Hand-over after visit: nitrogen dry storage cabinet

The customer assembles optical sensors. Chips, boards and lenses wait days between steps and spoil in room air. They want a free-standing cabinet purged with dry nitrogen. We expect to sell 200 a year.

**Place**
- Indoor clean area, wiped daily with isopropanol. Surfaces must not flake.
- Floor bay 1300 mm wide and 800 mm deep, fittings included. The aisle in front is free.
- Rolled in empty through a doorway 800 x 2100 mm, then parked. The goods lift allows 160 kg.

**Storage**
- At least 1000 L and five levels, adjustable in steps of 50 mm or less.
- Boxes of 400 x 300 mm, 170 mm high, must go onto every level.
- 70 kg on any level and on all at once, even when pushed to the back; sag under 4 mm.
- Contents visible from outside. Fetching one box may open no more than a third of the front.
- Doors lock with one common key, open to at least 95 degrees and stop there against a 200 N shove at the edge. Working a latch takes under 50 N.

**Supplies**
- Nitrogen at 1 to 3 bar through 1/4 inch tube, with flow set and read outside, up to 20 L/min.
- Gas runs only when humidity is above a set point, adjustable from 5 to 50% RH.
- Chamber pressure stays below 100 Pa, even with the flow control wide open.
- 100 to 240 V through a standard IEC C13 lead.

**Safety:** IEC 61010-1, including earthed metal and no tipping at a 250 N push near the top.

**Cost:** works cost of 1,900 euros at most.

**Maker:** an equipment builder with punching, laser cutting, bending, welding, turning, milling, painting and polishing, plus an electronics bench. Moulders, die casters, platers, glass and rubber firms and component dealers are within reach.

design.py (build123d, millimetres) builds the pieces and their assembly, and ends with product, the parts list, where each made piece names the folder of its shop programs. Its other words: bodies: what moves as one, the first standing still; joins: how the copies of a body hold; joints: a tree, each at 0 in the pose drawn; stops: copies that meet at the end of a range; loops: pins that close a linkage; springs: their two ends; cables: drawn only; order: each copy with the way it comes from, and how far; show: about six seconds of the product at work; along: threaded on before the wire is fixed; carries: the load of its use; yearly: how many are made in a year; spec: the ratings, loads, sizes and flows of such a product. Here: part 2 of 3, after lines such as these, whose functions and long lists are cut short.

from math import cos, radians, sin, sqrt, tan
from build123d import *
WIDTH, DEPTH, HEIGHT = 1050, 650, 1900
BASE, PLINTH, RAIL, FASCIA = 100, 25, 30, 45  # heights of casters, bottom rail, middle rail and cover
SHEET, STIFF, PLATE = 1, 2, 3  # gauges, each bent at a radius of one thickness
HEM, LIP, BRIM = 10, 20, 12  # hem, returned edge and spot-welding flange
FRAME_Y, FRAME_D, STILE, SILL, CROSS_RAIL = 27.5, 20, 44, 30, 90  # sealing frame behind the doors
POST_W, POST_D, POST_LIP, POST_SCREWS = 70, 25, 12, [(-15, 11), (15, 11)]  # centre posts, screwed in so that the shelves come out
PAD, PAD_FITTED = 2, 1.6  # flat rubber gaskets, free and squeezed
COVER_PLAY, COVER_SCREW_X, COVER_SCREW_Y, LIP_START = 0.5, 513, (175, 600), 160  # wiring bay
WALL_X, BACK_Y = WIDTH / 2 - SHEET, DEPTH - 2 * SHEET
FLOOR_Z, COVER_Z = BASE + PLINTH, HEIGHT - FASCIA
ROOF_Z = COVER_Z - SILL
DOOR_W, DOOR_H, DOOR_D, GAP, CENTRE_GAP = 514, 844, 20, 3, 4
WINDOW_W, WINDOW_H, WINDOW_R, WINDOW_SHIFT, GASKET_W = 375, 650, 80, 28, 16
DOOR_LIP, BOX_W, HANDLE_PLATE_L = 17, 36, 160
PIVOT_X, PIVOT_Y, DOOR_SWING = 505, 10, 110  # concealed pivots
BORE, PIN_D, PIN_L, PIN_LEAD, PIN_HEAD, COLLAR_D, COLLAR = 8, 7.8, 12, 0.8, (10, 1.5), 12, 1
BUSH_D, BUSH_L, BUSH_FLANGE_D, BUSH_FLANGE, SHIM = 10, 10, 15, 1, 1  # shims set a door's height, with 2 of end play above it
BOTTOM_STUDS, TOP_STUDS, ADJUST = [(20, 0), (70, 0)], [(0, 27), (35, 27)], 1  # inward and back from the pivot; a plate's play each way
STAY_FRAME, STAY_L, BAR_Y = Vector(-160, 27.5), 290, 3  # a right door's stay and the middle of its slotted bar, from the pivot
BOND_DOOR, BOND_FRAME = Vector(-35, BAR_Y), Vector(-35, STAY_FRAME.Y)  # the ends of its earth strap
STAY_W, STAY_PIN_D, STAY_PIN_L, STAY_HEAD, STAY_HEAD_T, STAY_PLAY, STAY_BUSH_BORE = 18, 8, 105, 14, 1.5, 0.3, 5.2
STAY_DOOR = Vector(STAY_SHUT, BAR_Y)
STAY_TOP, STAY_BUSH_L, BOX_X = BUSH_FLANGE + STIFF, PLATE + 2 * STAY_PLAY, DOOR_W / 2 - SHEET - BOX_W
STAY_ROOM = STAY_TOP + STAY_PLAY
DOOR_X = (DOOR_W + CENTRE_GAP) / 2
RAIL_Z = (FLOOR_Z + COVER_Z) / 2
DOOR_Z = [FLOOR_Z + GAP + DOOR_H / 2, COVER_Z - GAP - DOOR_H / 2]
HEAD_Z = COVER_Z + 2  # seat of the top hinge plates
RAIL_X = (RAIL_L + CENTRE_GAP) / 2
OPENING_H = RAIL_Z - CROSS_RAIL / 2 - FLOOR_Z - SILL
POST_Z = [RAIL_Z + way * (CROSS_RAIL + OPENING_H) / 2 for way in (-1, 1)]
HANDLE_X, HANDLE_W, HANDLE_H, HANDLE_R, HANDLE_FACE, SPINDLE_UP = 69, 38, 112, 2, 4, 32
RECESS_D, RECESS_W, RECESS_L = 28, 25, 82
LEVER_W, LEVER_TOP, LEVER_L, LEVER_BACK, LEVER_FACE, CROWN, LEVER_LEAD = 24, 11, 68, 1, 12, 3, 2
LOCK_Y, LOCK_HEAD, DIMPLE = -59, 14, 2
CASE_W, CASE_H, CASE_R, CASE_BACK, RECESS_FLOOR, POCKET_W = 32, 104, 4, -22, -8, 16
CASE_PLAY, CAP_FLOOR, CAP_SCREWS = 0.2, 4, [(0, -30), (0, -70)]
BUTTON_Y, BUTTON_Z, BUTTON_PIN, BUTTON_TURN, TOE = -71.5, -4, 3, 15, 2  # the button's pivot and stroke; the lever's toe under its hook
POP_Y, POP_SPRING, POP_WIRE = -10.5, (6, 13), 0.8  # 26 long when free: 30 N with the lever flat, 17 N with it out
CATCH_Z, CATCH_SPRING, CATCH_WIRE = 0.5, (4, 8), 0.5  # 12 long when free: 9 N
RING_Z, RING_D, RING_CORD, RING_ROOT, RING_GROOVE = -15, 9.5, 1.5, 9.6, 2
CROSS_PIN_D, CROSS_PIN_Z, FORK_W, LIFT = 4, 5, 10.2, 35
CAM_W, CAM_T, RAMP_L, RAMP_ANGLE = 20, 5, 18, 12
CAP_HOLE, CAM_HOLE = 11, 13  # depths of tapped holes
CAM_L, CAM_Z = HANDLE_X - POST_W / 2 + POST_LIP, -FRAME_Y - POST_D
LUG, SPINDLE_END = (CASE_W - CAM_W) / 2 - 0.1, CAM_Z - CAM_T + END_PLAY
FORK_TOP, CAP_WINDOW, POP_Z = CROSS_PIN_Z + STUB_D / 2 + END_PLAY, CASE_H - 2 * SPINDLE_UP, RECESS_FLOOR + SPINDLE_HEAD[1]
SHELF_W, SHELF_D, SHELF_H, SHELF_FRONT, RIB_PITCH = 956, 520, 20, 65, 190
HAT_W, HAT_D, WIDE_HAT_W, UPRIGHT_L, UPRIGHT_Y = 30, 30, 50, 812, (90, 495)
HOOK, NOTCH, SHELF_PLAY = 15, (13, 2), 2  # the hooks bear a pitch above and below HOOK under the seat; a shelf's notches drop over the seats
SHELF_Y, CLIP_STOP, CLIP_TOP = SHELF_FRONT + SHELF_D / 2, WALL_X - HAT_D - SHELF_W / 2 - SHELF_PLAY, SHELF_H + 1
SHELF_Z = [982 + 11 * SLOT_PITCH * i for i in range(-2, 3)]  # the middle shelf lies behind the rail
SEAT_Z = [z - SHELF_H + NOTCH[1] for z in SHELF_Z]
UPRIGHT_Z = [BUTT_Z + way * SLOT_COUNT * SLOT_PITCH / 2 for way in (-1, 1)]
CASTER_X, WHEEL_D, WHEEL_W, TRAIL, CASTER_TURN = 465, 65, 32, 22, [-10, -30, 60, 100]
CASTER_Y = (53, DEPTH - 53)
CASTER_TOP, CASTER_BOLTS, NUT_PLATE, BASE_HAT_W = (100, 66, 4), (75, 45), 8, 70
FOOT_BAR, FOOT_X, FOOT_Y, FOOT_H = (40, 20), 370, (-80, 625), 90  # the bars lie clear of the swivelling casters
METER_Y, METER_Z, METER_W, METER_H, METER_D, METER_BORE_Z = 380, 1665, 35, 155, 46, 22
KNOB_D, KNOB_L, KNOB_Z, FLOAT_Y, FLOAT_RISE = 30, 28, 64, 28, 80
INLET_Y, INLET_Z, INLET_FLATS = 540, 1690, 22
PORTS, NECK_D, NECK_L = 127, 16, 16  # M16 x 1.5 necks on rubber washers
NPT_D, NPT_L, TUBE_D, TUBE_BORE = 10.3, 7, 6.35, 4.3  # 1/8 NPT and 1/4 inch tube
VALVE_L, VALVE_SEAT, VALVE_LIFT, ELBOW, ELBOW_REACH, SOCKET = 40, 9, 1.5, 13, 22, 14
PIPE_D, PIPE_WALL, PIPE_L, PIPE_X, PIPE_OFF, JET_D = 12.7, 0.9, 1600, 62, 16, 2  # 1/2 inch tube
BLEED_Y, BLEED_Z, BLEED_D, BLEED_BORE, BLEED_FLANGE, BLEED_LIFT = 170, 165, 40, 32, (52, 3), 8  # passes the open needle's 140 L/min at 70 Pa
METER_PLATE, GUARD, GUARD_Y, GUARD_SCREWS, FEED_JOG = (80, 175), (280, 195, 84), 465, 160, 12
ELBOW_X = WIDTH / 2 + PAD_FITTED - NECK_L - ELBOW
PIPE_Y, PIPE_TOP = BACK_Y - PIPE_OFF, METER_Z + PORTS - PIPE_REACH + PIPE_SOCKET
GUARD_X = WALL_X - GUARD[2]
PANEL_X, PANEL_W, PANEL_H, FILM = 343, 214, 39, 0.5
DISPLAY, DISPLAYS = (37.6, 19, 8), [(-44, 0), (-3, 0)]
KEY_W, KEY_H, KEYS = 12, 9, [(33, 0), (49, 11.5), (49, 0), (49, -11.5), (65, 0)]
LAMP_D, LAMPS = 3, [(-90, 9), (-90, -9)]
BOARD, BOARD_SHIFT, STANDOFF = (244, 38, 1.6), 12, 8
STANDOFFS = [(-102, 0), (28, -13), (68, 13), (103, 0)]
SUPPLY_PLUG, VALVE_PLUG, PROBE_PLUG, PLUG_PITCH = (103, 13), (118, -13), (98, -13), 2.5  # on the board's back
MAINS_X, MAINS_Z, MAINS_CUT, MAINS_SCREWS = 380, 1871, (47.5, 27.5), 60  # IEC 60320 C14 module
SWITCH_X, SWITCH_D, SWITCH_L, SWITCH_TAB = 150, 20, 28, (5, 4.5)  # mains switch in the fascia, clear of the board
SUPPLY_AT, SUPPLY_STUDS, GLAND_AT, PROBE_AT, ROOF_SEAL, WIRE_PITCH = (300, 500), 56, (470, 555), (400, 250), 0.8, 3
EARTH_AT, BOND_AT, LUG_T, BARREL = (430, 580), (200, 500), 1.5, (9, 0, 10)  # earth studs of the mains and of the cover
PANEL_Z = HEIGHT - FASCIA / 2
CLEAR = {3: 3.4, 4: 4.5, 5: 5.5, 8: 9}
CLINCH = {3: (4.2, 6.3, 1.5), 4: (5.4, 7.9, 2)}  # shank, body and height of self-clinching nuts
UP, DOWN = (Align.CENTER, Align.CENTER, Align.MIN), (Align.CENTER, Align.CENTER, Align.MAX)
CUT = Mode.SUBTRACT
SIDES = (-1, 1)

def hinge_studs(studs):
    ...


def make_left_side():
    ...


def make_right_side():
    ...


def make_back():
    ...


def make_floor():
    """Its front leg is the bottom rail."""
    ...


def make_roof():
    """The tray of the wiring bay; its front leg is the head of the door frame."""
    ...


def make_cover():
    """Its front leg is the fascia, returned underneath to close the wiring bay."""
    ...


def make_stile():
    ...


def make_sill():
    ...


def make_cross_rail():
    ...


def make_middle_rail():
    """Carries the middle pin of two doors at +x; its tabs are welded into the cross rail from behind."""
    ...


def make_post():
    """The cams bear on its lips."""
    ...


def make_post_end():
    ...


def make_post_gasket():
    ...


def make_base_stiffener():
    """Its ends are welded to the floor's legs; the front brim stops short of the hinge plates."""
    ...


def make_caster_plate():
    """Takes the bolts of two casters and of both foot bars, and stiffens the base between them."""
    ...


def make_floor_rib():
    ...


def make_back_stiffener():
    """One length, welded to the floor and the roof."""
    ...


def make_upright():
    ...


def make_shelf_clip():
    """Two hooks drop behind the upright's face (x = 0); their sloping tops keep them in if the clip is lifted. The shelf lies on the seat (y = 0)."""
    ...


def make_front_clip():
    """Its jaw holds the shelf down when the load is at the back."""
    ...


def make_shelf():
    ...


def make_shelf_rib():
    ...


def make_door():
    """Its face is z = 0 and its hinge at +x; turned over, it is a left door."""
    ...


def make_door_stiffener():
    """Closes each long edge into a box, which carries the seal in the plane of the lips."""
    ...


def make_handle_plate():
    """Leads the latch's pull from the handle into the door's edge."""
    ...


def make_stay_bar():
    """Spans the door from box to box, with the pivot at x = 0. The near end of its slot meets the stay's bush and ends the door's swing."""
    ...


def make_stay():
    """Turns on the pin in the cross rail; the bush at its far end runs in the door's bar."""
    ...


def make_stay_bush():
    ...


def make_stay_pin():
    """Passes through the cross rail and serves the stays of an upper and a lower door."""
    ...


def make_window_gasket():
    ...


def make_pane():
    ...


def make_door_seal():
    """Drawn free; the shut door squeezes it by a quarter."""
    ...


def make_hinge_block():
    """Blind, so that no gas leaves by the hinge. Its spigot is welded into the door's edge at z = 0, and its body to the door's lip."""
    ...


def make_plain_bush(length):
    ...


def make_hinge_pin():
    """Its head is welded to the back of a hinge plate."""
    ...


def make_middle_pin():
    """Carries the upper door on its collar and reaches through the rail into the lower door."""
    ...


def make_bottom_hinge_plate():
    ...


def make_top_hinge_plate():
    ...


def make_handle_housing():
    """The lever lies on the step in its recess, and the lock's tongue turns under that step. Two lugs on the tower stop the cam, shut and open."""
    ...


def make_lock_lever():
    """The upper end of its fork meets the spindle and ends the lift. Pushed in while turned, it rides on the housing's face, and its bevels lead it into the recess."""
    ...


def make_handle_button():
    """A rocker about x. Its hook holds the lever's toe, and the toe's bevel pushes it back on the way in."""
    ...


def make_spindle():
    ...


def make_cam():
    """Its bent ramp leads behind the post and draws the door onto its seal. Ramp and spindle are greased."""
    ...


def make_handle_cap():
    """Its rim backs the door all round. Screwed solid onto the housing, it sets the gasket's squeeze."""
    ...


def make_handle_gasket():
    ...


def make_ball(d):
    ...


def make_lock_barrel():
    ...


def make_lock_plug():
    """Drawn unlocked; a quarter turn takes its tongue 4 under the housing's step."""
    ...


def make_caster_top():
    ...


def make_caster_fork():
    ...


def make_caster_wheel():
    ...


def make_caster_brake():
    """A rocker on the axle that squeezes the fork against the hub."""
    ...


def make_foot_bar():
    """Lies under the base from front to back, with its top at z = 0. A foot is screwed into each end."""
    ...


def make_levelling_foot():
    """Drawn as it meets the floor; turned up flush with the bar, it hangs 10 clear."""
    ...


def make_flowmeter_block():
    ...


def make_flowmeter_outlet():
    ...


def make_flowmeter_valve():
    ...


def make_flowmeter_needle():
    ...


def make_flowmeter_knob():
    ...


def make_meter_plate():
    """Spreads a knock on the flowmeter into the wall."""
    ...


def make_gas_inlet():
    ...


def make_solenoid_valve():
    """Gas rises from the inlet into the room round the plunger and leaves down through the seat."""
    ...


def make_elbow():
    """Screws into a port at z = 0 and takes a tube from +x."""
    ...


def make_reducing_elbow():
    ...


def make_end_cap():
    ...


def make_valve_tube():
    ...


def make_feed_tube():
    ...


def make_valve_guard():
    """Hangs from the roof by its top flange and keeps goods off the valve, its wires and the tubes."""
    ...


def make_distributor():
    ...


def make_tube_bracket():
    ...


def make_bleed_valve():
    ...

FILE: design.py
def make_bleed_disc():
    with BuildPart() as disc:
        Cylinder(BLEED_BORE / 2 + 2, 1, align=UP)
        Cylinder(2, BLEED_LIFT + 5, align=UP)
    return disc.part

# ---- Controller and wiring bay

def panel_openings():
    with BuildSketch() as openings:
        with Locations(DISPLAYS):
            Rectangle(DISPLAY[0] + 0.8, DISPLAY[1] + 0.8)
        with Locations(KEYS):
            SlotOverall(KEY_W + 0.8, KEY_H + 0.8)
        with Locations(LAMPS):
            Circle(LAMP_D / 2 + 0.3)
    return openings.sketch


def make_overlay():
    with BuildPart() as overlay:
        with BuildSketch():
            RectangleRounded(PANEL_W, PANEL_H, 1)
            add(panel_openings(), mode=CUT)
        extrude(amount=FILM)
    return overlay.part


def make_board():
    with BuildPart() as board:
        with Locations((BOARD_SHIFT, 0)):
            Box(*BOARD, align=UP)
        with Locations(STANDOFFS):
            Hole(3.2 / 2)
    return board.part


def make_digits():
    with BuildPart() as digits:
        with Locations((0, 0, 2)):
            Box(DISPLAY[0] - 2, DISPLAY[1] - 2, 1, align=DOWN)
        with BuildSketch(Plane.XY.offset(2)), GridLocations(12.7, 0, 3, 1):
            with Locations([(y / 8, y) for y in (-6.4, 0, 6.4)]):
                Rectangle(4.8, 1.4)
            with Locations([(x + y / 8, y) for x in (-3.4, 3.4) for y in (-3.2, 3.2)]):
                Rectangle(1.4, 5.6, rotation=-7)
        extrude(amount=DISPLAY[2] - 2)
    return digits.part


def make_display():
    with BuildPart() as display:
        Box(*DISPLAY, align=UP)
        add(make_digits(), mode=CUT)
    return display.part


def make_key_switch():
    with BuildPart() as switch:
        Box(6, 6, 3.5, align=UP)
        with Locations((0, 0, 3.5)):
            Hole(1.8, 2.5)
    return switch.part


def make_key():
    with BuildPart() as key:
        with BuildSketch(Plane.XY.offset(5)):
            SlotOverall(KEY_W, KEY_H)
        extrude(amount=4.5)
        fillet(key.edges().group_by(Axis.Z)[-1], 0.8)
        with BuildSketch(Plane.XY.offset(5)):  # a flange behind the fascia keeps the cap in
            SlotOverall(KEY_W + 2, KEY_H + 2)
        extrude(amount=1.5)
        with Locations((0, 0, 5)):
            Cylinder(1.75, 3.7, align=DOWN)
    return key.part


def make_lamp():
    with BuildPart() as lamp:
        Cylinder(LAMP_D / 2, 5.2, align=UP)
        fillet(lamp.edges().sort_by(Axis.Z)[-1], 1.4)
        Cylinder(1.9, 1, align=UP)
        Box(3, 0.5, 4, align=DOWN)
    return lamp.part


def make_mains_inlet():
    """Socket and two fuse drawers in one flange, with live, neutral and earth tabs behind."""
    with BuildPart() as inlet:
        with BuildSketch():
            RectangleRounded(MAINS_SCREWS + 10, MAINS_CUT[1] + 3, 3)
        extrude(amount=3)
        with BuildSketch():
            RectangleRounded(MAINS_CUT[0] - 0.5, MAINS_CUT[1] - 0.5, 1)
        extrude(amount=-22)
        with Locations((-10, 0, 3)):
            Box(24, 17, 17, align=DOWN, mode=CUT)
            with Locations((-7, -2, -2), (0, 2, -2), (7, -2, -2)):
                Box(2, 4, 15, align=DOWN)
        with Locations((7.5, 0), (17.5, 0)):
            Box(8, 20, 5, align=UP)
        with GridLocations(14, 0, 3, 1):
            Box(0.8, 4.8, 30, align=DOWN)
        with GridLocations(MAINS_SCREWS, 0, 2, 1):
            Hole(CLEAR[3] / 2)
    return inlet.part


def make_mains_switch():
    """Snaps into the fascia. Each of its two poles has a tab in and a tab out."""
    with BuildPart() as switch:
        Cylinder(23 / 2, 2, align=UP)
        Box(12, 16, 5, align=UP)
        Cylinder(SWITCH_D / 2, 18, align=DOWN)
        with GridLocations(2 * SWITCH_TAB[0], 2 * SWITCH_TAB[1], 2, 2):
            Box(0.8, 4.8, SWITCH_L, align=DOWN)
    return switch.part


def make_power_supply():
    with BuildPart() as supply:
        Box(40, 70, 28, align=UP)
        Box(20, 90, 14, align=UP)  # a covered terminal block at each end
        Box(SUPPLY_STUDS + 14, 16, 3, align=UP)
        with GridLocations(SUPPLY_STUDS, 0, 2, 1):
            Hole(CLEAR[4] / 2)
    return supply.part


def make_earth_lug():
    with BuildPart() as lug:
        Cylinder(5, LUG_T, align=UP)
        Box(BARREL[0], 4, LUG_T, align=(Align.MIN, Align.CENTER, Align.MIN))
        with Locations(BARREL):
            Box(4, 4, BARREL[2], align=DOWN)
        Hole(5.3 / 2)
    return lug.part


def m12_fitting(d, length):
    with BuildPart() as fitting:  # M12 x 1.5 through the roof
        Cylinder(d / 2, length, align=UP)
        fillet(fitting.edges().sort_by(Axis.Z)[-1], 3)
        with BuildSketch():
            RegularPolygon(7.5, 6, major_radius=False)
        extrude(amount=3.5)
        Cylinder(6, 8, align=DOWN)
    return fitting.part


def make_probe():
    return m12_fitting(12, 60)


def make_gland():
    with BuildPart() as gland:
        add(m12_fitting(16.7, 22))
        with GridLocations(WIRE_PITCH, 0, 2, 1):
            Hole(2 / 2)
    return gland.part


# ---- Standard parts

def make_screw(d, length):
    """ISO 7380 button head."""
    with BuildPart() as screw:
        Cylinder(0.95 * d, 0.55 * d, align=UP)
        fillet(screw.edges().sort_by(Axis.Z)[-1], 0.5 * d)
        Cylinder(d / 2, length, align=DOWN)
        with BuildSketch(Plane.XY.offset(0.2 * d)):
            RegularPolygon(0.36 * d, 6)
        extrude(amount=d, mode=CUT)
    return screw.part


def make_nut(d, flats, height, nylon=0):
    with BuildPart() as nut:
        with BuildSketch():
            RegularPolygon(flats / 2, 6, major_radius=False)
        extrude(amount=height)
        Cylinder(flats / 2 - 0.25, height + nylon, align=UP)
        Hole(d / 2)
    return nut.part


def make_e_clip():
    with BuildPart() as clip:
        add(make_round(12, 0.7, 6))
        Box(12, 5.2, 2, align=(Align.MIN, Align.CENTER, Align.CENTER), mode=CUT)
    return clip.part


def make_caster_bolt(length=16):
    with BuildPart() as bolt:
        with BuildSketch():
            RegularPolygon(13 / 2, 6, major_radius=False)
        extrude(amount=8)
        Cylinder(9, 1.5, align=UP)
        Cylinder(4, length, align=DOWN)
    return bolt.part


def make_clinch_nut(d):
    shank, body, height = CLINCH[d]
    with BuildPart() as nut:
        Cylinder(body / 2, height, align=UP)
        Cylinder(shank / 2, 0.9, align=DOWN)
        Hole(d / 2)
    return nut.part


def make_round(d, length, bore=0):
    """Studs, dowels, standoffs, washers and coil springs."""
    with BuildPart() as part:
        Cylinder(d / 2, length, align=UP)
        if bore:
            Hole(bore / 2)
    return part.part


def make_o_ring():
    with BuildPart() as ring:
        Torus((RING_D + RING_CORD) / 2, RING_CORD / 2)
    return ring.part


# ---- Places

LEFT, RIGHT, FRONT, REAR, BELOW, ABOVE = (-1, 0, 0), (1, 0, 0), (0, -1, 0), (0, 1, 0), (0, 0, -1), (0, 0, 1)


def at(x, y, z, z_dir=ABOVE, x_dir=RIGHT):
    return Plane((x, y, z), x_dir, z_dir).location


def copies(piece, places, local=Location()):
    return [place * local * piece for place in places]


def by_rail(point, heading=Vector(-1, 0)):
    """A place for each door, on the nearer leg of the cross rail and facing away from it."""
    return [at(side * (PIVOT_X + point.X), PIVOT_Y + point.Y, RAIL_Z + way * CROSS_RAIL / 2, (0, 0, way), (side * heading.X, heading.Y, 0))
            for way in SIDES for side in SIDES]


DOOR_PLACES = [(side, z) for z in DOOR_Z for side in SIDES]
doors = [at(side * DOOR_X, 0, z, REAR, (side, 0, 0)) for side, z in DOOR_PLACES]
handles = [at(side * HANDLE_X, 0, z + SPINDLE_UP, FRONT) for side, z in DOOR_PLACES]
buttons = [handle * Pos(0, BUTTON_Y, BUTTON_Z) for handle in handles]
lever_springs = [handle * Pos(0, POP_Y, POP_Z) for handle in handles]
button_springs = [handle * at(0, -RECESS_L, CATCH_Z, REAR) for handle in handles]
door_ends = [at(side * PIVOT_X, PIVOT_Y, z + end * DOOR_H / 2, (0, 0, end)) for side, z in DOOR_PLACES for end in SIDES]
stays, stay_pins, stay_ends = by_rail(STAY_FRAME, STAY_DOOR - STAY_FRAME), by_rail(STAY_FRAME), by_rail(STAY_DOOR)
post_ends = [at(0, FRAME_Y, z + end * OPENING_H / 2, (0, 0, -end), (-end, 0, 0)) for z in POST_Z for end in SIDES]
post_screws = [end * Pos(hole) for end in post_ends for hole in POST_SCREWS]
clips = [at(side * (WALL_X - HAT_D), 0, z, (0, side, 0), (-side, 0, 0)) for z in SEAT_Z for side in SIDES]
caster_tops = [Pos(side * CASTER_X, y, BASE) for y in CASTER_Y for side in SIDES]
forks = [top * Location((0, 0, -BASE), turn) for top, turn in zip(caster_tops, CASTER_TURN)]
axles = [fork * at(TRAIL, 0, WHEEL_D / 2, REAR) for fork in forks]
meter, outlet, inlet = (at(WIDTH / 2 + PAD_FITTED, y, z, RIGHT, REAR)
                        for y, z in [(METER_Y, METER_Z), (METER_Y, METER_Z + PORTS), (INLET_Y, INLET_Z)])
bleed = at(-WIDTH / 2 - PAD_FITTED, BLEED_Y, BLEED_Z, LEFT, FRONT)
solenoid = inlet * Pos(0, 0, -NECK_L)
plunger = solenoid * at(0, VALVE_SEAT, -VALVE_L / 2, REAR)
guard_screws = [Pos(GUARD_X - LIP / 2, GUARD_Y + side * GUARD_SCREWS / 2, ROOF_Z) for side in SIDES]
panel = at(PANEL_X, 0, PANEL_Z, FRONT)
mains = at(MAINS_X, BACK_Y, MAINS_Z, REAR, LEFT)
mains_switch = at(SWITCH_X, 0, PANEL_Z, FRONT)
cover_screws = [Pos(side * COVER_SCREW_X, y, HEIGHT - SHEET) for side in SIDES for y in COVER_SCREW_Y]
mains_screws = [mains * Pos(side * MAINS_SCREWS / 2, 0) for side in SIDES]
standoffs = [panel * at(x, y, 0, BELOW) for x, y in STANDOFFS]

studs = ([at(x, y, FLOOR_Z, BELOW) for x, y in hinge_studs(BOTTOM_STUDS)]
         + [at(x, y, HEAD_Z - SHEET) for x, y in hinge_studs(TOP_STUDS)])
probe, gland = (at(x, y, ROOF_Z - ROOF_SEAL, BELOW) for x, y in (PROBE_AT, GLAND_AT))
supply, earth, roof_bond = (Pos(x, y, ROOF_Z + SHEET) for x, y in (SUPPLY_AT, EARTH_AT, BOND_AT))
cover_bond, frame_bonds = at(*BOND_AT, HEIGHT - SHEET, BELOW), by_rail(BOND_FRAME)
door_bonds = [place * Pos(0, 0, STAY_ROOM + PLATE) for place in by_rail(BOND_DOOR)]
earths = [earth, roof_bond, cover_bond, *frame_bonds]
supply_studs = [supply * Pos(side * SUPPLY_STUDS / 2, 0, -SHEET) for side in SIDES]

if __name__ == "__main__":
    m5_nut, m4_clinch, m3_screw, lamp = make_nut(5, 8, 4.7, 1.5), make_clinch_nut(4), make_screw(3, 6), make_lamp()
    assembly = Compound(children=[
        Pos(0, 0, FLOOR_Z) * make_floor(),  # Floor-1
        Pos(-WIDTH / 2, 0, BASE) * make_left_side(),  # Left side-1
        Pos(WIDTH / 2, 0, BASE) * make_right_side(),  # Right side-1
        Pos(0, BACK_Y + SHEET / 2, BASE) * make_back(),  # Back-1
        Pos(0, 0, ROOF_Z) * make_roof(),  # Roof-1
        Pos(0, 0, HEIGHT) * make_cover(),  # Cover-1
        *copies(make_stile(), [at(side * (WALL_X - STILE / 2), FRAME_Y, z, REAR, ABOVE) for side in SIDES for z in POST_Z]),  # Stile
        at(0, FRAME_Y, FLOOR_Z + SILL / 2, REAR) * make_sill(),  # Sill-1
        at(0, FRAME_Y, RAIL_Z, REAR) * make_cross_rail(),  # Cross rail-1
        *copies(make_middle_rail(), [at(side * RAIL_X, 0, RAIL_Z, REAR, (side, 0, 0)) for side in SIDES]),  # Middle rail
        *copies(make_post(), [at(0, FRAME_Y, z, REAR, ABOVE) for z in POST_Z]),  # Post
        *copies(make_post_end(), post_ends, Pos(0, 0, PAD_FITTED)),  # Post end
        *copies(make_post_gasket(), post_ends, Pos(0, 0, PAD_FITTED - PAD)),  # Post gasket
        *copies(make_screw(4, 10), post_screws, Pos(0, 0, PAD_FITTED + PLATE)),  # Post screw
        *copies(m4_clinch, post_screws, at(0, 0, -SHEET, BELOW)),  # Post nut
        *copies(make_screw(4, 6), cover_screws, Pos(0, 0, SHEET)),  # Panel screw
        *copies(m4_clinch, cover_screws, at(0, 0, -SHEET, BELOW)),  # Panel nut
        at(0, BACK_Y - HAT_D, (FLOOR_Z + ROOF_Z) / 2, REAR, ABOVE) * make_back_stiffener(),  # Back stiffener-1
        Pos(0, DEPTH / 2, BASE) * make_floor_rib(),  # Floor rib-1
        *copies(make_base_stiffener(), [Pos(0, y, BASE) for y in CASTER_Y]),  # Base stiffener
        *copies(make_caster_plate(), [Pos(0, y, BASE + STIFF) for y in CASTER_Y]),  # Caster plate
        *copies(make_caster_top(), caster_tops),  # Caster top

        *copies(make_caster_fork(), forks),  # Caster fork
        *copies(make_caster_wheel(), axles),  # Caster wheel
        *copies(make_caster_brake(), axles, Location((0, 0, WHEEL_W / 2 + 3.2), 180)),  # Caster brake
        *copies(make_caster_bolt(), [top * hole for top in caster_tops for hole in GridLocations(*CASTER_BOLTS, 2, 2)],
                at(0, 0, -CASTER_TOP[2], BELOW)),  # Caster bolt
        *copies(make_foot_bar(), [Pos(side * FOOT_X, 0, BASE) for side in SIDES]),  # Foot bar
        *copies(make_caster_bolt(30), [at(side * FOOT_X, y, BASE - FOOT_BAR[1], BELOW) for side in SIDES for y in CASTER_Y]),  # Foot bar bolt
        *copies(make_levelling_foot(), [Pos(side * FOOT_X, y, 0) for side in SIDES for y in FOOT_Y]),  # Levelling foot

        *copies(make_upright(), [at(side * (WALL_X - HAT_D), y, z, (side, 0, 0), ABOVE)
                                 for z in UPRIGHT_Z for side in SIDES for y in UPRIGHT_Y]),  # Upright
        *copies(make_front_clip(), [Pos(Y=UPRIGHT_Y[0]) * clip for clip in clips]),  # Front clip
        *copies(make_shelf_clip(), [Pos(Y=UPRIGHT_Y[1]) * clip for clip in clips]),  # Shelf clip
        *copies(make_shelf(), [Pos(0, SHELF_Y, z) for z in SHELF_Z]),  # Shelf
        *copies(make_shelf_rib(), [Pos(0, SHELF_Y + side * RIB_PITCH / 2, z - SHELF_H) for z in SHELF_Z for side in SIDES]),  # Shelf rib

        *copies(make_door(), doors),  # Door
        *copies(make_door_stiffener(), [door * at(side * (BOX_X + BOX_W / 2), 0, DOOR_D, BELOW, (0, side, 0))
                                        for door in doors for side in SIDES]),  # Door stiffener
        *copies(make_handle_plate(), doors, Pos(HANDLE_X - DOOR_X, 0, SHEET)),  # Handle plate
        *copies(make_window_gasket(), doors, Pos(WINDOW_SHIFT, 0, SHEET / 2)),  # Window gasket
        *copies(make_pane(), doors, Pos(WINDOW_SHIFT, 0, SHEET / 2)),  # Pane
        *copies(make_door_seal(), doors, Pos(0, 0, DOOR_D)),  # Door seal
        *copies(make_hinge_block(), door_ends),  # Hinge block
        *copies(make_plain_bush(BUSH_L), door_ends),  # Hinge bush
        *copies(make_hinge_pin(), [at(side * PIVOT_X, PIVOT_Y, z, way)
                                   for z, way in [(FLOOR_Z - SHEET - PLATE, ABOVE), (HEAD_Z + PLATE, BELOW)] for side in SIDES]),  # Hinge pin
        *copies(make_middle_pin(), [Pos(side * PIVOT_X, PIVOT_Y, RAIL_Z + RAIL / 2) for side in SIDES]),  # Middle pin
        *copies(make_bottom_hinge_plate(), [at(side * PIVOT_X, PIVOT_Y, FLOOR_Z - SHEET - PLATE / 2, (0, 0, -side), (-side, 0, 0))
                                            for side in SIDES]),  # Bottom hinge plate
        *copies(make_top_hinge_plate(), [at(side * PIVOT_X, PIVOT_Y, HEAD_Z + PLATE / 2, (0, 0, -side), (-side, 0, 0))
                                         for side in SIDES]),  # Top hinge plate
        *copies(make_round(5, 16), studs),  # Hinge stud
        *copies(make_round(10, 1, 5.3), studs, Pos(0, 0, SHEET + PLATE)),  # Hinge washer
        *copies(m5_nut, studs, Pos(0, 0, SHEET + PLATE + 1)),  # Hinge nut
        *copies(make_round(14, SHIM, BORE), [Pos(side * PIVOT_X, PIVOT_Y, z)
                                             for z in (FLOOR_Z, FLOOR_Z + SHIM, RAIL_Z + RAIL / 2 + COLLAR) for side in SIDES]),  # Thrust washer
        *copies(make_stay_bar(), by_rail(Vector(0, BAR_Y), Vector(1, 0)), Pos(0, 0, STAY_ROOM)),  # Stay bar
        *copies(make_stay(), stays, Pos(0, 0, BUSH_FLANGE)),  # Stay
        *copies(make_plain_bush(STAY_TOP), stay_pins, at(0, 0, BUSH_FLANGE, BELOW)),  # Pivot bush
        *copies(make_stay_bush(), stay_ends, Pos(0, 0, STAY_TOP + STAY_BUSH_L)),  # Stay bush
        *copies(make_screw(5, 16), stay_ends, Pos(0, 0, STAY_TOP + STAY_BUSH_L + STAY_HEAD_T)),  # Stay screw
        *copies(m5_nut, stay_ends, at(0, 0, BUSH_FLANGE, BELOW)),  # Stay nut
        *copies(make_stay_pin(), stay_pins[2:], Pos(0, 0, STAY_ROOM)),  # Stay pin
        *copies(make_round(16, 1.6, 8.4), stay_pins[:2], Pos(0, 0, STAY_ROOM)),  # Stay washer
        *copies(make_e_clip(), stay_pins[:2], Pos(0, 0, STAY_ROOM + 1.6)),  # Stay clip

        *copies(make_handle_housing(), handles),  # Handle housing
        *copies(make_handle_gasket(), handles, Pos(0, -SPINDLE_UP)),  # Handle gasket
        *copies(make_handle_cap(), handles),  # Handle cap
        *copies(make_screw(4, 12), [handle * at(x, y, CASE_BACK - CAP_FLOOR, BELOW) for handle in handles for x, y in CAP_SCREWS]),  # Cap screw
        *copies(make_spindle(), handles),  # Spindle
        *copies(make_o_ring(), handles, Pos(0, 0, RING_Z)),  # O-ring
        *copies(make_cam(), [handle * Rot(0, 0, 90 - 90 * side) for handle, (side, z) in zip(handles, DOOR_PLACES)], Pos(0, 0, CAM_Z)),  # Cam
        *copies(make_round(16, 1.2, 5.3), handles, at(0, 0, CAM_Z - CAM_T, BELOW)),  # Cam washer
        *copies(make_screw(5, 10), handles, at(0, 0, CAM_Z - CAM_T - 1.2, BELOW)),  # Cam screw
        *copies(make_lock_lever(), handles),  # Lock lever
        *copies(make_round(CROSS_PIN_D, LEVER_W), handles, at(-LEVER_W / 2, 0, CROSS_PIN_Z, RIGHT, REAR)),  # Cross pin
        *copies(make_round(*POP_SPRING, POP_SPRING[0] - 2 * POP_WIRE), lever_springs),  # Lever spring
        *copies(make_handle_button(), buttons),  # Handle button
        *copies(make_round(*CATCH_SPRING, CATCH_SPRING[0] - 2 * CATCH_WIRE), button_springs),  # Button spring
        *copies(make_lock_barrel(), handles, Pos(0, LOCK_Y)),  # Lock barrel
        *copies(make_lock_plug(), handles, Pos(0, LOCK_Y)),  # Lock plug

        meter * make_flowmeter_block(),  # Flowmeter block-1
        meter * make_flowmeter_valve(),  # Flowmeter valve-1
        outlet * Rot(0, 0, 180) * make_flowmeter_outlet(),  # Flowmeter outlet-1
        meter * make_flowmeter_needle(),  # Flowmeter needle-1
        meter * Pos(0, 0, KNOB_Z) * make_flowmeter_knob(),  # Flowmeter knob-1
        meter * Pos(0, FLOAT_Y, METER_BORE_Z) * make_ball(5),  # Flowmeter float-1
        inlet * make_gas_inlet(),  # Gas inlet-1
        solenoid * make_solenoid_valve(),  # Solenoid valve-1
        plunger * make_round(7, 20),  # Solenoid plunger-1
        bleed * make_bleed_valve(),  # Bleed valve-1
        bleed * Pos(0, 0, BLEED_FLANGE[1]) * make_bleed_disc(),  # Bleed disc-1
        bleed * Pos(0, 0, -PAD_FITTED) * make_round(BLEED_FLANGE[0], PAD, BLEED_D),  # Bleed washer-1
        bleed * at(0, 0, -PAD_FITTED - SHEET, BELOW) * make_nut(BLEED_D, 50, 7),  # Bleed nut-1
        *copies(make_round(26, PAD, NECK_D), [meter, outlet, inlet], Pos(0, 0, -PAD_FITTED)),  # Sealing washer
        meter * Pos(0, 0, -PAD_FITTED - SHEET) * make_meter_plate(),  # Meter plate-1
        *copies(make_nut(NECK_D, 24, 8), [meter * Pos(0, 0, -STIFF), outlet * Pos(0, 0, -STIFF), inlet],
                at(0, 0, -PAD_FITTED - SHEET, BELOW)),  # Neck nut
        *copies(make_elbow(), [meter, outlet, inlet * Location((0, 0, -VALVE_L), 180)], Pos(0, 0, -NECK_L)),  # Elbow
        Pos(ELBOW_X, METER_Y, METER_Z) * make_valve_tube(),  # Valve tube-1
        Pos(ELBOW_X, METER_Y, METER_Z + PORTS) * make_feed_tube(),  # Feed tube-1
        Pos(PIPE_X, PIPE_Y, METER_Z + PORTS) * make_reducing_elbow(),  # Reducing elbow-1
        Pos(PIPE_X, PIPE_Y, PIPE_TOP) * make_distributor(),  # Distributor-1
        Pos(PIPE_X, PIPE_Y, PIPE_TOP - PIPE_L) * make_end_cap(),  # End cap-1
        *copies(make_tube_bracket(), [Pos(PIPE_X, PIPE_Y, z - SHELF_H) for z in SHELF_Z[::2]]),  # Tube bracket
        at(GUARD_X, GUARD_Y, ROOF_Z - GUARD[1] / 2, RIGHT, REAR) * make_valve_guard(),  # Valve guard-1
        *copies(make_screw(4, 6), guard_screws, at(0, 0, -SHEET, BELOW)),  # Guard screw
        *copies(m4_clinch, guard_screws, Pos(0, 0, SHEET)),  # Guard nut

        panel * make_overlay(),  # Overlay-1
        panel * Pos(0, 0, -STANDOFF - BOARD[2]) * make_board(),  # Board-1
        *copies(make_round(4.2, STANDOFF, 3), standoffs),  # Standoff
        *copies(m3_screw, standoffs, Pos(0, 0, STANDOFF + BOARD[2])),  # Board screw
        *copies(make_display(), [panel * Pos(x, y, -STANDOFF) for x, y in DISPLAYS]),  # Display
        *copies(make_digits(), [panel * Pos(x, y, -STANDOFF) for x, y in DISPLAYS]),  # LED digits
        *copies(make_key_switch(), [panel * Pos(x, y, -STANDOFF) for x, y in KEYS]),  # Key switch
        *copies(make_key(), [panel * Pos(x, y, -STANDOFF) for x, y in KEYS]),  # Key
        panel * Pos(*LAMPS[0], 4 - STANDOFF) * lamp,  # Run lamp-1
        panel * Pos(*LAMPS[1], 4 - STANDOFF) * lamp,  # Fault lamp-1
        mains * make_mains_inlet(),  # Mains inlet-1

        mains_switch * make_mains_switch(),  # Mains switch-1
        *copies(m3_screw, mains_screws, Pos(0, 0, 3)),  # Inlet screw
        *copies(make_clinch_nut(3), mains_screws, at(0, 0, -SHEET, BELOW)),  # Inlet nut
        supply * make_power_supply(),  # Power supply-1
        *copies(make_round(4, 12), supply_studs),  # Supply stud
        *copies(make_nut(4, 7, 3.2, 1.8), supply_studs, Pos(0, 0, SHEET + 3)),  # Supply nut
        *copies(make_round(5, 12), [place * Pos(0, 0, -SHEET) for place in earths] + [place * Pos(0, 0, -PLATE) for place in door_bonds]),  # Earth stud
        *copies(make_earth_lug(), earths + door_bonds),  # Earth lug
        *copies(m5_nut, earths + door_bonds, Pos(0, 0, LUG_T)),  # Earth nut
        probe * make_probe(),  # Probe-1
        gland * make_gland(),  # Gland-1
        *copies(make_round(17, 1, 12), [probe, gland], Pos(0, 0, -ROOF_SEAL)),  # Roof washer
        *copies(make_nut(12, 18, 6), [Pos(x, y, ROOF_Z + SHEET) for x, y in (PROBE_AT, GLAND_AT)]),  # Roof nut
    ])


def named(piece, *numbers):
    return [f"{piece}-{n}" for n in numbers]


def batch(piece, size, number=1):
    """The copies in one of several equal sets."""
    return named(piece, *range(size * (number - 1) + 1, size * number + 1))


def made(material, finish, *pieces):
    return {piece: {"folder": piece.lower().replace(" ", "_"), "material": material, "finish": finish} for piece in pieces}


def bought(name, material, finish=None, *threads, **more):
    return {"bought": name, "material": material, "finish": finish or material, **({"threads": threads} if threads else {}), **more}


def thread(male, d, pitch, start, end, place=(0, 0)):
    return {"male": male, "d": d, "pitch": pitch, "from": [*place, start], "to": [*place, end]}


def joint(name, kind, on, place, axis, span=None, **more):
    return {"name": name, "type": kind, "on": on, "moves": name, "at": place.position, "axis": axis, **({"range": span} if span else {}), **more}


def put(names, way=ABOVE, travel=30, **more):
    straight = {} if {"path", "in_place"} & set(more) else {"from": way, "travel": travel}
    return {"put": [names] if isinstance(names, str) else names, **straight, **more}


def group(name, *steps):
    return {"group": name, "steps": steps}


FOUR = range(1, 5)
CASTER = "swivel caster 65 x 32 with side brake, 200 kg"
METER = "variable-area flowmeter 0-25 L/min with needle valve, 1/8 NPT"
SOLENOID = "solenoid valve 12 V 3 W, normally closed, 1/8 NPT"
BLEED = "one-way bleed valve M40, bore 32, opens at 30 Pa"
HANDLE = "sealed flush swing handle 38 x 112 with push button, pop-out spring, lock and keys"
HANDLE_PARTS = ("Handle housing", "Spindle", "O-ring", "Lock lever", "Cross pin", "Lever spring", "Handle button", "Button spring", "Lock barrel", "Lock plug")
KEY, LED = "tactile switch 6 x 6 with oval cap", "LED display 3 digits 0.56 inch"
STAINLESS, BRASS, GREEN_YELLOW = "stainless steel 304", "brass C360", "#9acd32"
NECK, M12 = thread(True, NECK_D, 1.5, 0, 1 - NECK_L), thread(True, 12, 1.5, 0, -8)
METER_PORT = thread(False, NPT_D, 0.94, -NECK_L, NPT_L + 2 - NECK_L)  # all NPT threads are tapered and taped, but drawn parallel


def lead(colour, *stations, end="cabinet"):
    """An insulated wire through places whose z axes give its heading."""
    bodies = ["cabinet"] * (len(stations) - 1) + [end]
    return {"d": 2, "finish": f"{colour} plastic",
            "through": [[body, place.position, place.z_axis.direction] for body, place in zip(bodies, stations)]}


def to_plug(plug, pin):
    """A wire's last two stations: a bow of slack for lifting the cover, and the plug's pin."""
    place = panel * Pos(plug) * Pos(pin * PLUG_PITCH, 0, -STANDOFF - BOARD[2])
    return place * Pos(-120, 0, -130), place


def door_steps(n):
    way = -1 if n < 3 else 1
    return [
        group(f"stay bar {n}", put(f"Stay bar-{n}"), put(f"Earth stud-{n + 7}", (0, 0, -way))),
        group(f"stay {n}", put(f"Stay-{n}"), put(f"Pivot bush-{n}", (0, 0, -way))),
        group(f"door {n}", put(f"Door-{n}"),
              *[put(block, path=[(0, 0, -20 * end), (0, 40, 0)]) for block, end in zip(batch("Hinge block", 2, n), SIDES)],
              put(batch("Door stiffener", 2, n), REAR), put(f"Handle plate-{n}", REAR), put(f"@stay bar {n}", REAR),
              put(f"Hinge bush-{2 * n - 1}", BELOW), put(f"Hinge bush-{2 * n}"),
              put(f"Handle gasket-{n}", FRONT), put([f"{piece}-{n}" for piece in HANDLE_PARTS], FRONT, 70),
              put(f"Handle cap-{n}", REAR, 60), put(batch("Cap screw", 2, n), REAR, 50), put(f"Door seal-{n}", REAR),
              put(f"@stay {n}", REAR, 70), put(f"Stay nut-{n}", REAR, 70),
              *[put(pieces, path=[(0, 0, 20 * way), (0, 60, 0)])
                for pieces in ([f"Stay bush-{n}", f"Earth lug-{n + 7}"], [f"Stay screw-{n}", f"Earth nut-{n + 7}"])])]

def shelf_steps(n):
    """Outward, a shelf is lifted off its notches, pushed back from under the jaws, raised and drawn out."""
    rise, out = (0, 0, 150 if n == 3 else 30), (0, -DEPTH, 0)
    return [*[put(pair, path=[(0, 0, 4.5), (-side * 100, 0, 0), rise, out])
              for side, *pair in zip(SIDES, batch("Front clip", 2, n), batch("Shelf clip", 2, n))],
            group(f"shelf {n}", put(f"Shelf-{n}"), put(batch("Shelf rib", 2, n), BELOW)),
            put(f"@shelf {n}", path=[(0, 0, NOTCH[1] + 0.5), (0, UPRIGHT_Y[0] - SHELF_FRONT + STIFF, 0), rise, out])]


def post_steps(n):
    ends = [(0, 0, end) for end in SIDES]
    return [group(f"post {n}", put(f"Post-{n}"), *[put(copy, way) for piece in ("Post end", "Post gasket") for copy, way in zip(batch(piece, 2, n), ends)]),
            put(f"@post {n}", FRONT, 60),
            *[put(batch("Post screw", 2, k), path=[(0, 0, -12 * end), (0, 30, 0), (100, 0, 0), (0, -120, 0)]) for k, end in zip((2 * n - 1, 2 * n), SIDES)]]


product = {
    "name": "Nitrogen dry storage cabinet",
    "yearly": 200,
    "pieces": {
        **made(STAINLESS, "brushed stainless steel", "Floor", "Left side", "Right side", "Back", "Roof", "Cover", "Stile", "Sill", "Cross rail",
               "Middle rail", "Post", "Post end", "Back stiffener", "Floor rib", "Base stiffener", "Caster plate", "Foot bar", "Upright", "Tube bracket",
               "Shelf", "Shelf rib", "Door", "Door stiffener", "Handle plate", "Stay bar", "Stay", "Meter plate", "Valve guard", "Distributor"),
        **made(STAINLESS, STAINLESS, "Front clip", "Shelf clip", "Hinge block", "Hinge pin", "Middle pin", "Bottom hinge plate", "Top hinge plate"),
        **made("phosphor bronze", "bronze", "Stay bush"),
        **made("structural steel S355", "zinc steel", "Cam"),
        **made("rubber EPDM", "grey rubber", "Post gasket"),
        **made("PET", "white plastic", "Overlay"),
        **made("FR4", "green", "Board"),
        # Every button-head screw goes in with threadlocker, which no join names
        **{piece: bought(name, STAINLESS) for piece, name in {
            "Panel screw": "ISO7380 M4x6", "Guard screw": "ISO7380 M4x6", "Post screw": "ISO7380 M4x10", "Cap screw": "ISO7380 M4x12",
            "Cam screw": "ISO7380 M5x10", "Stay screw": "ISO7380 M5x16", "Board screw": "ISO7380 M3x6", "Inlet screw": "ISO7380 M3x6",
            "Cam washer": "serrated contact washer M5, 16 x 1.2", "Hinge washer": "ISO7089 M5", "Thrust washer": "shim ring 8 x 14 x 1",
            "Hinge nut": "ISO7040 M5", "Stay nut": "ISO7040 M5", "Earth nut": "ISO7040 M5", "Supply nut": "ISO10511 M4",
            "Neck nut": "ISO4035 M16x1.5", "Roof nut": "ISO4035 M12x1.5",
            "Stay pin": "grooved clevis pin 8 x 105", "Stay washer": "ISO7089 M8", "Stay clip": "DIN6799 6"}.items()},
        # Clinch parts are hardened, or they would not bite into 304 sheet.
        **{piece: bought(name, "stainless steel 420") for piece, name in {
            "Panel nut": "CLINCH M4", "Post nut": "CLINCH M4", "Guard nut": "CLINCH M4", "Inlet nut": "CLINCH M3", "Standoff": "STANDOFF M3x8",
            "Hinge stud": "STUD M5x16", "Earth stud": "STUD M5x12", "Supply stud": "STUD M4x12"}.items()},
        "Caster bolt": bought("serrated flange bolt M8 x 16", STAINLESS, None, thread(True, 8, 1.25, 0, -16)),
        "Foot bar bolt": bought("serrated flange bolt M8 x 30", STAINLESS, None, thread(True, 8, 1.25, 0, -30)),
        "Levelling foot": bought("levelling foot M12, pad 40, 90 high, 500 kg", STAINLESS, None, thread(True, 12, 1.75, 20, FOOT_H)),
        "Caster top": bought(CASTER, "steel DC01", "zinc steel"),
        "Caster fork": bought(CASTER, "steel DC01", "zinc steel"),
        "Caster brake": bought(CASTER, "steel DC01", "zinc steel"),
        "Caster wheel": bought(CASTER, "PA6", "#38383a plastic"),
        "Window gasket": bought("EPDM glazing profile 16 x 10, joined into a loop", "rubber EPDM", "#2c2c2e rubber"),
        "Pane": bought("tempered glass 355 x 630 x 3.2, corners R70", "glass", "dark grey clear"),
        "Door seal": bought("self-adhesive closed-cell PVC foam strip 9 x 10 with slip film, soft (7 kPa at 25%), joined into a loop", "foam", "dark grey rubber"),
        "Hinge bush": bought("flanged plain bush 8 x 10 x 10, flange 15 x 1", "PA6-GF30", "grey plastic"),
        "Pivot bush": bought("flanged plain bush 8 x 10 x 3, flange 15 x 1", "PA6-GF30", "grey plastic"),
        # The handle's die castings are drawn solid
        "Handle housing": bought(HANDLE, "zinc", "chrome", *[thread(False, 4, 0.7, CASE_BACK, CASE_BACK + CAP_HOLE, hole) for hole in CAP_SCREWS], grams=220),
        "Spindle": bought(HANDLE, "zinc", "chrome", thread(False, 5, 0.8, SPINDLE_END, SPINDLE_END + CAM_HOLE)),
        "Lock lever": bought(HANDLE, "zinc", "chrome", grams=70),
        "Handle button": bought(HANDLE, "zinc", "chrome"),
        "Lock barrel": bought(HANDLE, "zinc", "dark grey paint"),
        "Lock plug": bought(HANDLE, "zinc", "chrome"),
        "Cross pin": bought(HANDLE, STAINLESS),
        "O-ring": bought(HANDLE, "rubber NBR", "black rubber"),
        **{spring: bought(HANDLE, "stainless spring steel 301", STAINLESS) for spring in ("Lever spring", "Button spring")},
        "Handle cap": bought("rear cap, supplied with the swing handle", "zinc", "zinc", grams=70),
        "Handle gasket": bought("flat gasket 2 thick, supplied with the swing handle", "rubber EPDM", "grey rubber"),
        "Flowmeter block": bought(METER, "acrylic", "clear"),
        "Flowmeter valve": bought(METER, BRASS, "nickel", NECK, METER_PORT, thread(False, 8, 1, 36, 58)),
        "Flowmeter outlet": bought(METER, BRASS, "nickel", NECK, METER_PORT),
        "Flowmeter needle": bought(METER, STAINLESS, None, thread(True, 8, 1, 30, KNOB_Z - 2)),
        "Flowmeter knob": bought(METER, "ABS", "black plastic"),
        "Flowmeter float": bought(METER, STAINLESS),
        "Gas inlet": bought("push-in bulkhead M16 for 1/4 inch tube, with 1/8 NPT nipple", BRASS, None, NECK,
                            thread(True, NPT_D, 0.94, 1 - NECK_L, -NECK_L - NPT_L)),
        "Solenoid valve": bought(SOLENOID, BRASS, "black plastic", thread(False, NPT_D, 0.94, 0, -NPT_L - 2),
                                 thread(False, NPT_D, 0.94, -VALVE_L, NPT_L + 2 - VALVE_L), grams=140),
        "Solenoid plunger": bought(SOLENOID, "stainless steel 430"),
        "Bleed valve": bought(BLEED, "PP", "grey plastic", thread(True, BLEED_D, 1.5, 0, -NECK_L)),
        "Bleed disc": bought(BLEED, "PP", "white plastic"),
        "Bleed washer": bought("rubber washer 40 x 52 x 2", "rubber EPDM", "grey rubber"),
        "Bleed nut": bought("gland lock nut M40 x 1.5", "PA6", "grey plastic", thread(False, BLEED_D, 1.5, 0, 7)),
        "Sealing washer": bought("rubber washer 16 x 26 x 2", "rubber EPDM", "grey rubber"),
        "Elbow": bought("push-in swivel elbow, 1/8 NPT to 1/4 inch tube", BRASS, "nickel", thread(True, NPT_D, 0.94, -1, NPT_L)),
        "Reducing elbow": bought("push-in elbow, 1/2 to 1/4 inch tube", "acetal (POM)", "grey plastic"),
        "End cap": bought("push-in end stop, 1/2 inch tube", "acetal (POM)", "grey plastic"),
        "Valve tube": bought("polyurethane tube 1/4 inch, 160 long", "TPU", "clear", tube=TUBE_D),
        "Feed tube": bought("polyurethane tube 1/4 inch, 635 long", "TPU", "clear", tube=TUBE_D),
        "Display": bought(LED, "PC", "black plastic"),
        "LED digits": bought(LED, "PC", "light grey plastic"),
        "Key switch": bought(KEY, "PA6", "black plastic"),
        "Key": bought(KEY, "ABS", "#1e9be6 plastic"),
        "Run lamp": {"bought": "LED 3", "finish": "#14401e plastic"},
        "Fault lamp": {"bought": "LED 3", "finish": "#5a1414 plastic"},
        "Mains inlet": bought("IEC C14 mains inlet 250 V with two 1 A fuses", "PA6 V0", "black plastic"),
        "Mains switch": bought("two-pole rocker switch 250 V 6 A, snap-in, hole 20", "PA6 V0", "black plastic"),
        "Power supply": bought("enclosed power supply 85-265 V to 12 V 15 W", "PC V0", "black plastic", grams=120),
        "Earth lug": bought("toothed ring terminal M5, angled", "copper", "tin"),
        "Probe": bought("humidity and temperature sensor 5 V, I2C, M12", "PC", "white plastic", M12),
        "Gland": bought("cable gland M12 with a sealing insert for two 2 mm wires", "PA6", "grey plastic", M12),
        "Roof washer": bought("rubber washer 12 x 17 x 1", "rubber EPDM", "grey rubber"),
    },
    "bodies": {
        "cabinet": [],
        **{f"door {n}": [f"{piece}-{n}" for piece in ("Door", "Window gasket", "Pane", "Door seal", "Handle housing", "Handle gasket", "Handle cap",
                                                      "Button spring", "Handle plate", "Stay bar")]
           + [f"Earth {piece}-{n + 7}" for piece in ("stud", "lug", "nut")]
           + [copy for piece in ("Door stiffener", "Hinge block", "Hinge bush", "Cap screw") for copy in batch(piece, 2, n)] for n in FOUR},
        **{f"{body} {n}": [f"{piece}-{n}" for piece in pieces] for n in FOUR for body, *pieces in [
            ("latch", "Spindle", "O-ring", "Lever spring", "Cam", "Cam washer", "Cam screw"),
            ("lever", "Lock lever", "Cross pin", "Lock barrel"), ("lock", "Lock plug"), ("button", "Handle button"),
            ("stay", "Stay", "Pivot bush", "Stay bush", "Stay screw", "Stay nut"),
            ("swivel", "Caster fork"), ("wheel", "Caster wheel"), ("brake", "Caster brake")]},
        **{f"key {n}": [f"Key-{n}"] for n in range(1, 6)},
        "knob": ["Flowmeter needle-1", "Flowmeter knob-1"],
        "float": ["Flowmeter float-1"],
        "plunger": ["Solenoid plunger-1"],
        "bleed": ["Bleed disc-1"],
    },
    "joins": [
        # Laps are spot welded, the rest is TIG welded; laps and studs that bound the chamber are also sealed with epoxy
        *[[a, b, "weld"] for a, others in {
            "Floor-1": ["Left side-1", "Right side-1", "Back-1", "Sill-1", "Back stiffener-1", "Floor rib-1", *batch("Base stiffener", 2)],
            "Roof-1": ["Left side-1", "Right side-1", "Back-1", "Back stiffener-1", *named("Stile", 2, 4)],
            "Back-1": ["Left side-1", "Right side-1", "Back stiffener-1", *batch("Tube bracket", 3)],
            "Left side-1": ["Sill-1", "Cross rail-1", *named("Stile", 1, 2), *named("Upright", 1, 2, 5, 6)],
            "Right side-1": ["Sill-1", "Cross rail-1", "Meter plate-1", *named("Stile", 3, 4), *named("Upright", 3, 4, 7, 8)],
            "Cross rail-1": [*batch("Middle rail", 2), *batch("Stile", 4)],
            "Sill-1": named("Stile", 1, 3),
            **{f"Post-{n}": batch("Post end", 2, n) for n in (1, 2)},
            "Distributor-1": batch("Tube bracket", 3),
            **{f"Base stiffener-{n}": [f"Caster plate-{n}"] for n in (1, 2)},
            **{f"Bottom hinge plate-{n}": [f"Hinge pin-{n}"] for n in (1, 2)},
            **{f"Top hinge plate-{n}": [f"Hinge pin-{n + 2}"] for n in (1, 2)},
            **{f"Door-{n}": [*batch("Door stiffener", 2, n), *batch("Hinge block", 2, n), f"Handle plate-{n}", f"Stay bar-{n}"] for n in FOUR},
            **{f"Stay bar-{n}": batch("Door stiffener", 2, n) for n in FOUR},
            **{f"Handle plate-{n}": [f"Door stiffener-{2 * n - 1}"] for n in FOUR},
            **{f"Shelf-{n}": batch("Shelf rib", 2, n) for n in range(1, 6)}}.items() for b in others],
        *[[b, a, "press"] for a, others in {
            # Clinch parts hold by the sheet that the press drives into their ribs and undercut; their shanks are drawn plain
            "Floor-1": batch("Hinge stud", 4, 1),
            "Sill-1": named("Post nut", 1, 2),
            "Cross rail-1": [*named("Earth stud", 4, 5, 6, 7), *named("Post nut", 3, 4, 5, 6)],
            "Roof-1": [*batch("Earth stud", 2), *batch("Panel nut", 4), *batch("Hinge stud", 4, 2), *batch("Supply stud", 2), *batch("Inlet nut", 2),
                       *named("Post nut", 7, 8), *batch("Guard nut", 2)],
            "Cover-1": ["Earth stud-3", *batch("Standoff", 4), "Mains switch-1"],  # the switch snaps in
            **{f"Stay bar-{n}": [f"Earth stud-{n + 7}"] for n in FOUR},
            **{f"Hinge block-{n}": [f"Hinge bush-{n}"] for n in range(1, 9)},
            **{f"Stay-{n}": [f"Pivot bush-{n}"] for n in FOUR},
            # The tubes are no press fits: each fitting grips with a toothed collet and seals with an O-ring
            "Valve tube-1": named("Elbow", 1, 3),
            "Feed tube-1": ["Elbow-2", "Reducing elbow-1"],
            "Distributor-1": ["Reducing elbow-1", "End cap-1"]}.items() for b in others],
        *[[piece, "Board-1", "solder"] for piece in ["Run lamp-1", "Fault lamp-1", *batch("Display", 2), *batch("Key switch", 5)]],
        *[[f"Door seal-{n}", f"Door-{n}", "glue"] for n in FOUR],
        *[[f"Post gasket-{n}", f"Post end-{n}", "glue"] for n in FOUR],
        ["Overlay-1", "Cover-1", "glue"],
        *[pair for n in range(1, 6) for clip, upright in zip(batch("Front clip", 2, n) + batch("Shelf clip", 2, n), (1, 3, 2, 4))
          for pair in ([clip, f"Upright-{upright + 4 * (n > 3)}", "rests"], [f"Shelf-{n}", clip, "rests"])],
    ],
    "joints": [
        *[each for n, (side, z), handle, button in zip(FOUR, DOOR_PLACES, handles, buttons) for each in [
            joint(f"door {n}", "hinge", "cabinet", Pos(side * PIVOT_X, PIVOT_Y, z), (0, 0, side), [0, DOOR_SWING],
                  after={f"button {n}": BUTTON_TURN, f"lever {n}": LIFT, f"latch {n}": 90}, holds_by="hand"),
            joint(f"latch {n}", "hinge", f"door {n}", handle, FRONT, [0, 90],
                  after={f"button {n}": BUTTON_TURN, f"lever {n}": LIFT}, holds_by=[f"O-ring-{n}", f"Handle housing-{n}"]),
            joint(f"lever {n}", "hinge", f"latch {n}", handle * Pos(0, 0, CROSS_PIN_Z), LEFT, [0, LIFT],
                  after={f"button {n}": BUTTON_TURN}, holds_by=[f"Handle button-{n}", f"Lock lever-{n}"]),
            joint(f"button {n}", "hinge", f"door {n}", button, RIGHT, [0, BUTTON_TURN]),
            joint(f"lock {n}", "hinge", f"lever {n}", handle * Pos(0, LOCK_Y), REAR, [0, 90], holds_by=[f"Lock plug-{n}", f"Lock barrel-{n}"])]],
        # A stay has no range of its own: its bush in the door's slot makes it follow the door
        *[joint(f"stay {n}", "hinge", "cabinet", stay, ABOVE) for n, stay in zip(FOUR, stays)],
        *[each for n, top, axle in zip(FOUR, caster_tops, axles) for each in [
            joint(f"swivel {n}", "hinge", "cabinet", top, ABOVE),
            joint(f"wheel {n}", "hinge", f"swivel {n}", axle, axle.z_axis.direction),
            joint(f"brake {n}", "hinge", f"swivel {n}", axle, axle.z_axis.direction, [0, 25], holds_by=[f"Caster brake-{n}", f"Caster fork-{n}"])]],
        *[joint(f"key {n}", "slide", "cabinet", panel * Pos(key), REAR, [0, 0.3]) for n, key in enumerate(KEYS, 1)],
        joint("knob", "screw", "cabinet", meter, RIGHT, [-1080, 360], pitch=1),
        joint("float", "slide", "cabinet", meter * Pos(0, FLOAT_Y, METER_BORE_Z), ABOVE, [0, FLOAT_RISE], holds_by="load"),
        joint("plunger", "slide", "cabinet", plunger, ABOVE, [0, VALVE_LIFT]),
        joint("bleed", "slide", "cabinet", bleed, LEFT, [0, BLEED_LIFT], holds_by="load"),
    ],
    "loops": [{"between": [f"door {n}", f"stay {n}"], "type": "slot", "at": (end * Pos(0, 0, STAY_ROOM + PLATE / 2)).position, "axis": ABOVE, "along": RIGHT}
              for n, end in zip(FOUR, stay_ends)],
    "stops": [stop for n in FOUR for stop in [
        {"joint": f"door {n}", "at": DOOR_SWING, "between": [f"Stay bush-{n}", f"Stay bar-{n}"]},
        {"joint": f"latch {n}", "at": 0, "between": [f"Cam-{n}", f"Handle housing-{n}"]},
        {"joint": f"latch {n}", "at": 90, "between": [f"Cam-{n}", f"Handle housing-{n}"]},
        {"joint": f"lever {n}", "at": 0, "between": [f"Lock lever-{n}", f"Handle housing-{n}"]},
        {"joint": f"lever {n}", "at": LIFT, "between": [f"Lock lever-{n}", f"Spindle-{n}"]}]],
    "springs": [{"copy": f"{piece}-{n}", "from": [f"{seat} {n}", place.position], "to": [f"{pushed} {n}", (place * Pos(0, 0, length)).position]}
                for piece, places, (_, length), seat, pushed in [("Lever spring", lever_springs, POP_SPRING, "latch", "lever"),
                                                                 ("Button spring", button_springs, CATCH_SPRING, "door", "button")]
                for n, place in zip(FOUR, places)],

    "cables": [
        *[wire for colour, tab, row in [("brown", 14, -1), ("blue", 0, 1)] for wire in [
            lead(colour, mains * at(tab, 0, -30, BELOW), mains_switch * Pos(SWITCH_TAB[0], row * SWITCH_TAB[1], -SWITCH_L)),
            lead(colour, mains_switch * at(-SWITCH_TAB[0], row * SWITCH_TAB[1], -SWITCH_L, BELOW),
                 supply * at(-55, -100, 36 + 5 * row, REAR),  # between the cover's earth strap and the supply
                 supply * at(-30, 86 + 6 * row, 21 + 5 * row, RIGHT, REAR), supply * at(5 * row, 45, 7, FRONT))]],
        lead(GREEN_YELLOW, mains * at(-14, 0, -30, BELOW), earth * at(*BARREL, BELOW)),
        lead(GREEN_YELLOW, roof_bond * Pos(BARREL), roof_bond * Pos(0, -150, 36), cover_bond * at(*BARREL, BELOW)),
        *[lead(GREEN_YELLOW, start * Pos(BARREL), Pos(0, -12) * at(*(start * Pos(BARREL[0], 0, 65)).position, FRONT), stud * at(*BARREL, BELOW), end=f"door {n}")
          for n, start, stud in zip(FOUR, frame_bonds, door_bonds)],
        *[lead(colour, supply * at(10 * pin - 5, -45, 7, FRONT), *to_plug(SUPPLY_PLUG, pin)) for pin, colour in enumerate(["red", "black"])],
        *[lead(colour, solenoid * at(23, 30, 10 * pin - 25, RIGHT, ABOVE), *[gland * at((pin - 0.5) * WIRE_PITCH, 0, z, BELOW) for z in (24, -12)],
               gland * at((pin - 0.5) * WIRE_PITCH, 40, -40, REAR), *to_plug(VALVE_PLUG, pin))
          for pin, colour in enumerate(["red", "black"])],
        *[lead(colour, probe * at(2.2 * pin - 3.3, 0, -8, BELOW), *to_plug(PROBE_PLUG, pin))
          for pin, colour in enumerate(["red", "black", "yellow", "white"])],
    ],
    "order": [
        put("Floor-1"), put(batch("Hinge stud", 4, 1)), put("Floor rib-1", BELOW),
        *[step for n in (1, 2) for step in (group(f"base {n}", put(f"Base stiffener-{n}"), put(f"Caster plate-{n}")), put(f"@base {n}", BELOW))],
        group("back", put("Back-1"), put(["Back stiffener-1", *batch("Tube bracket", 3)], FRONT), put("Distributor-1", ABOVE, HEIGHT)),
        put("@back", REAR),
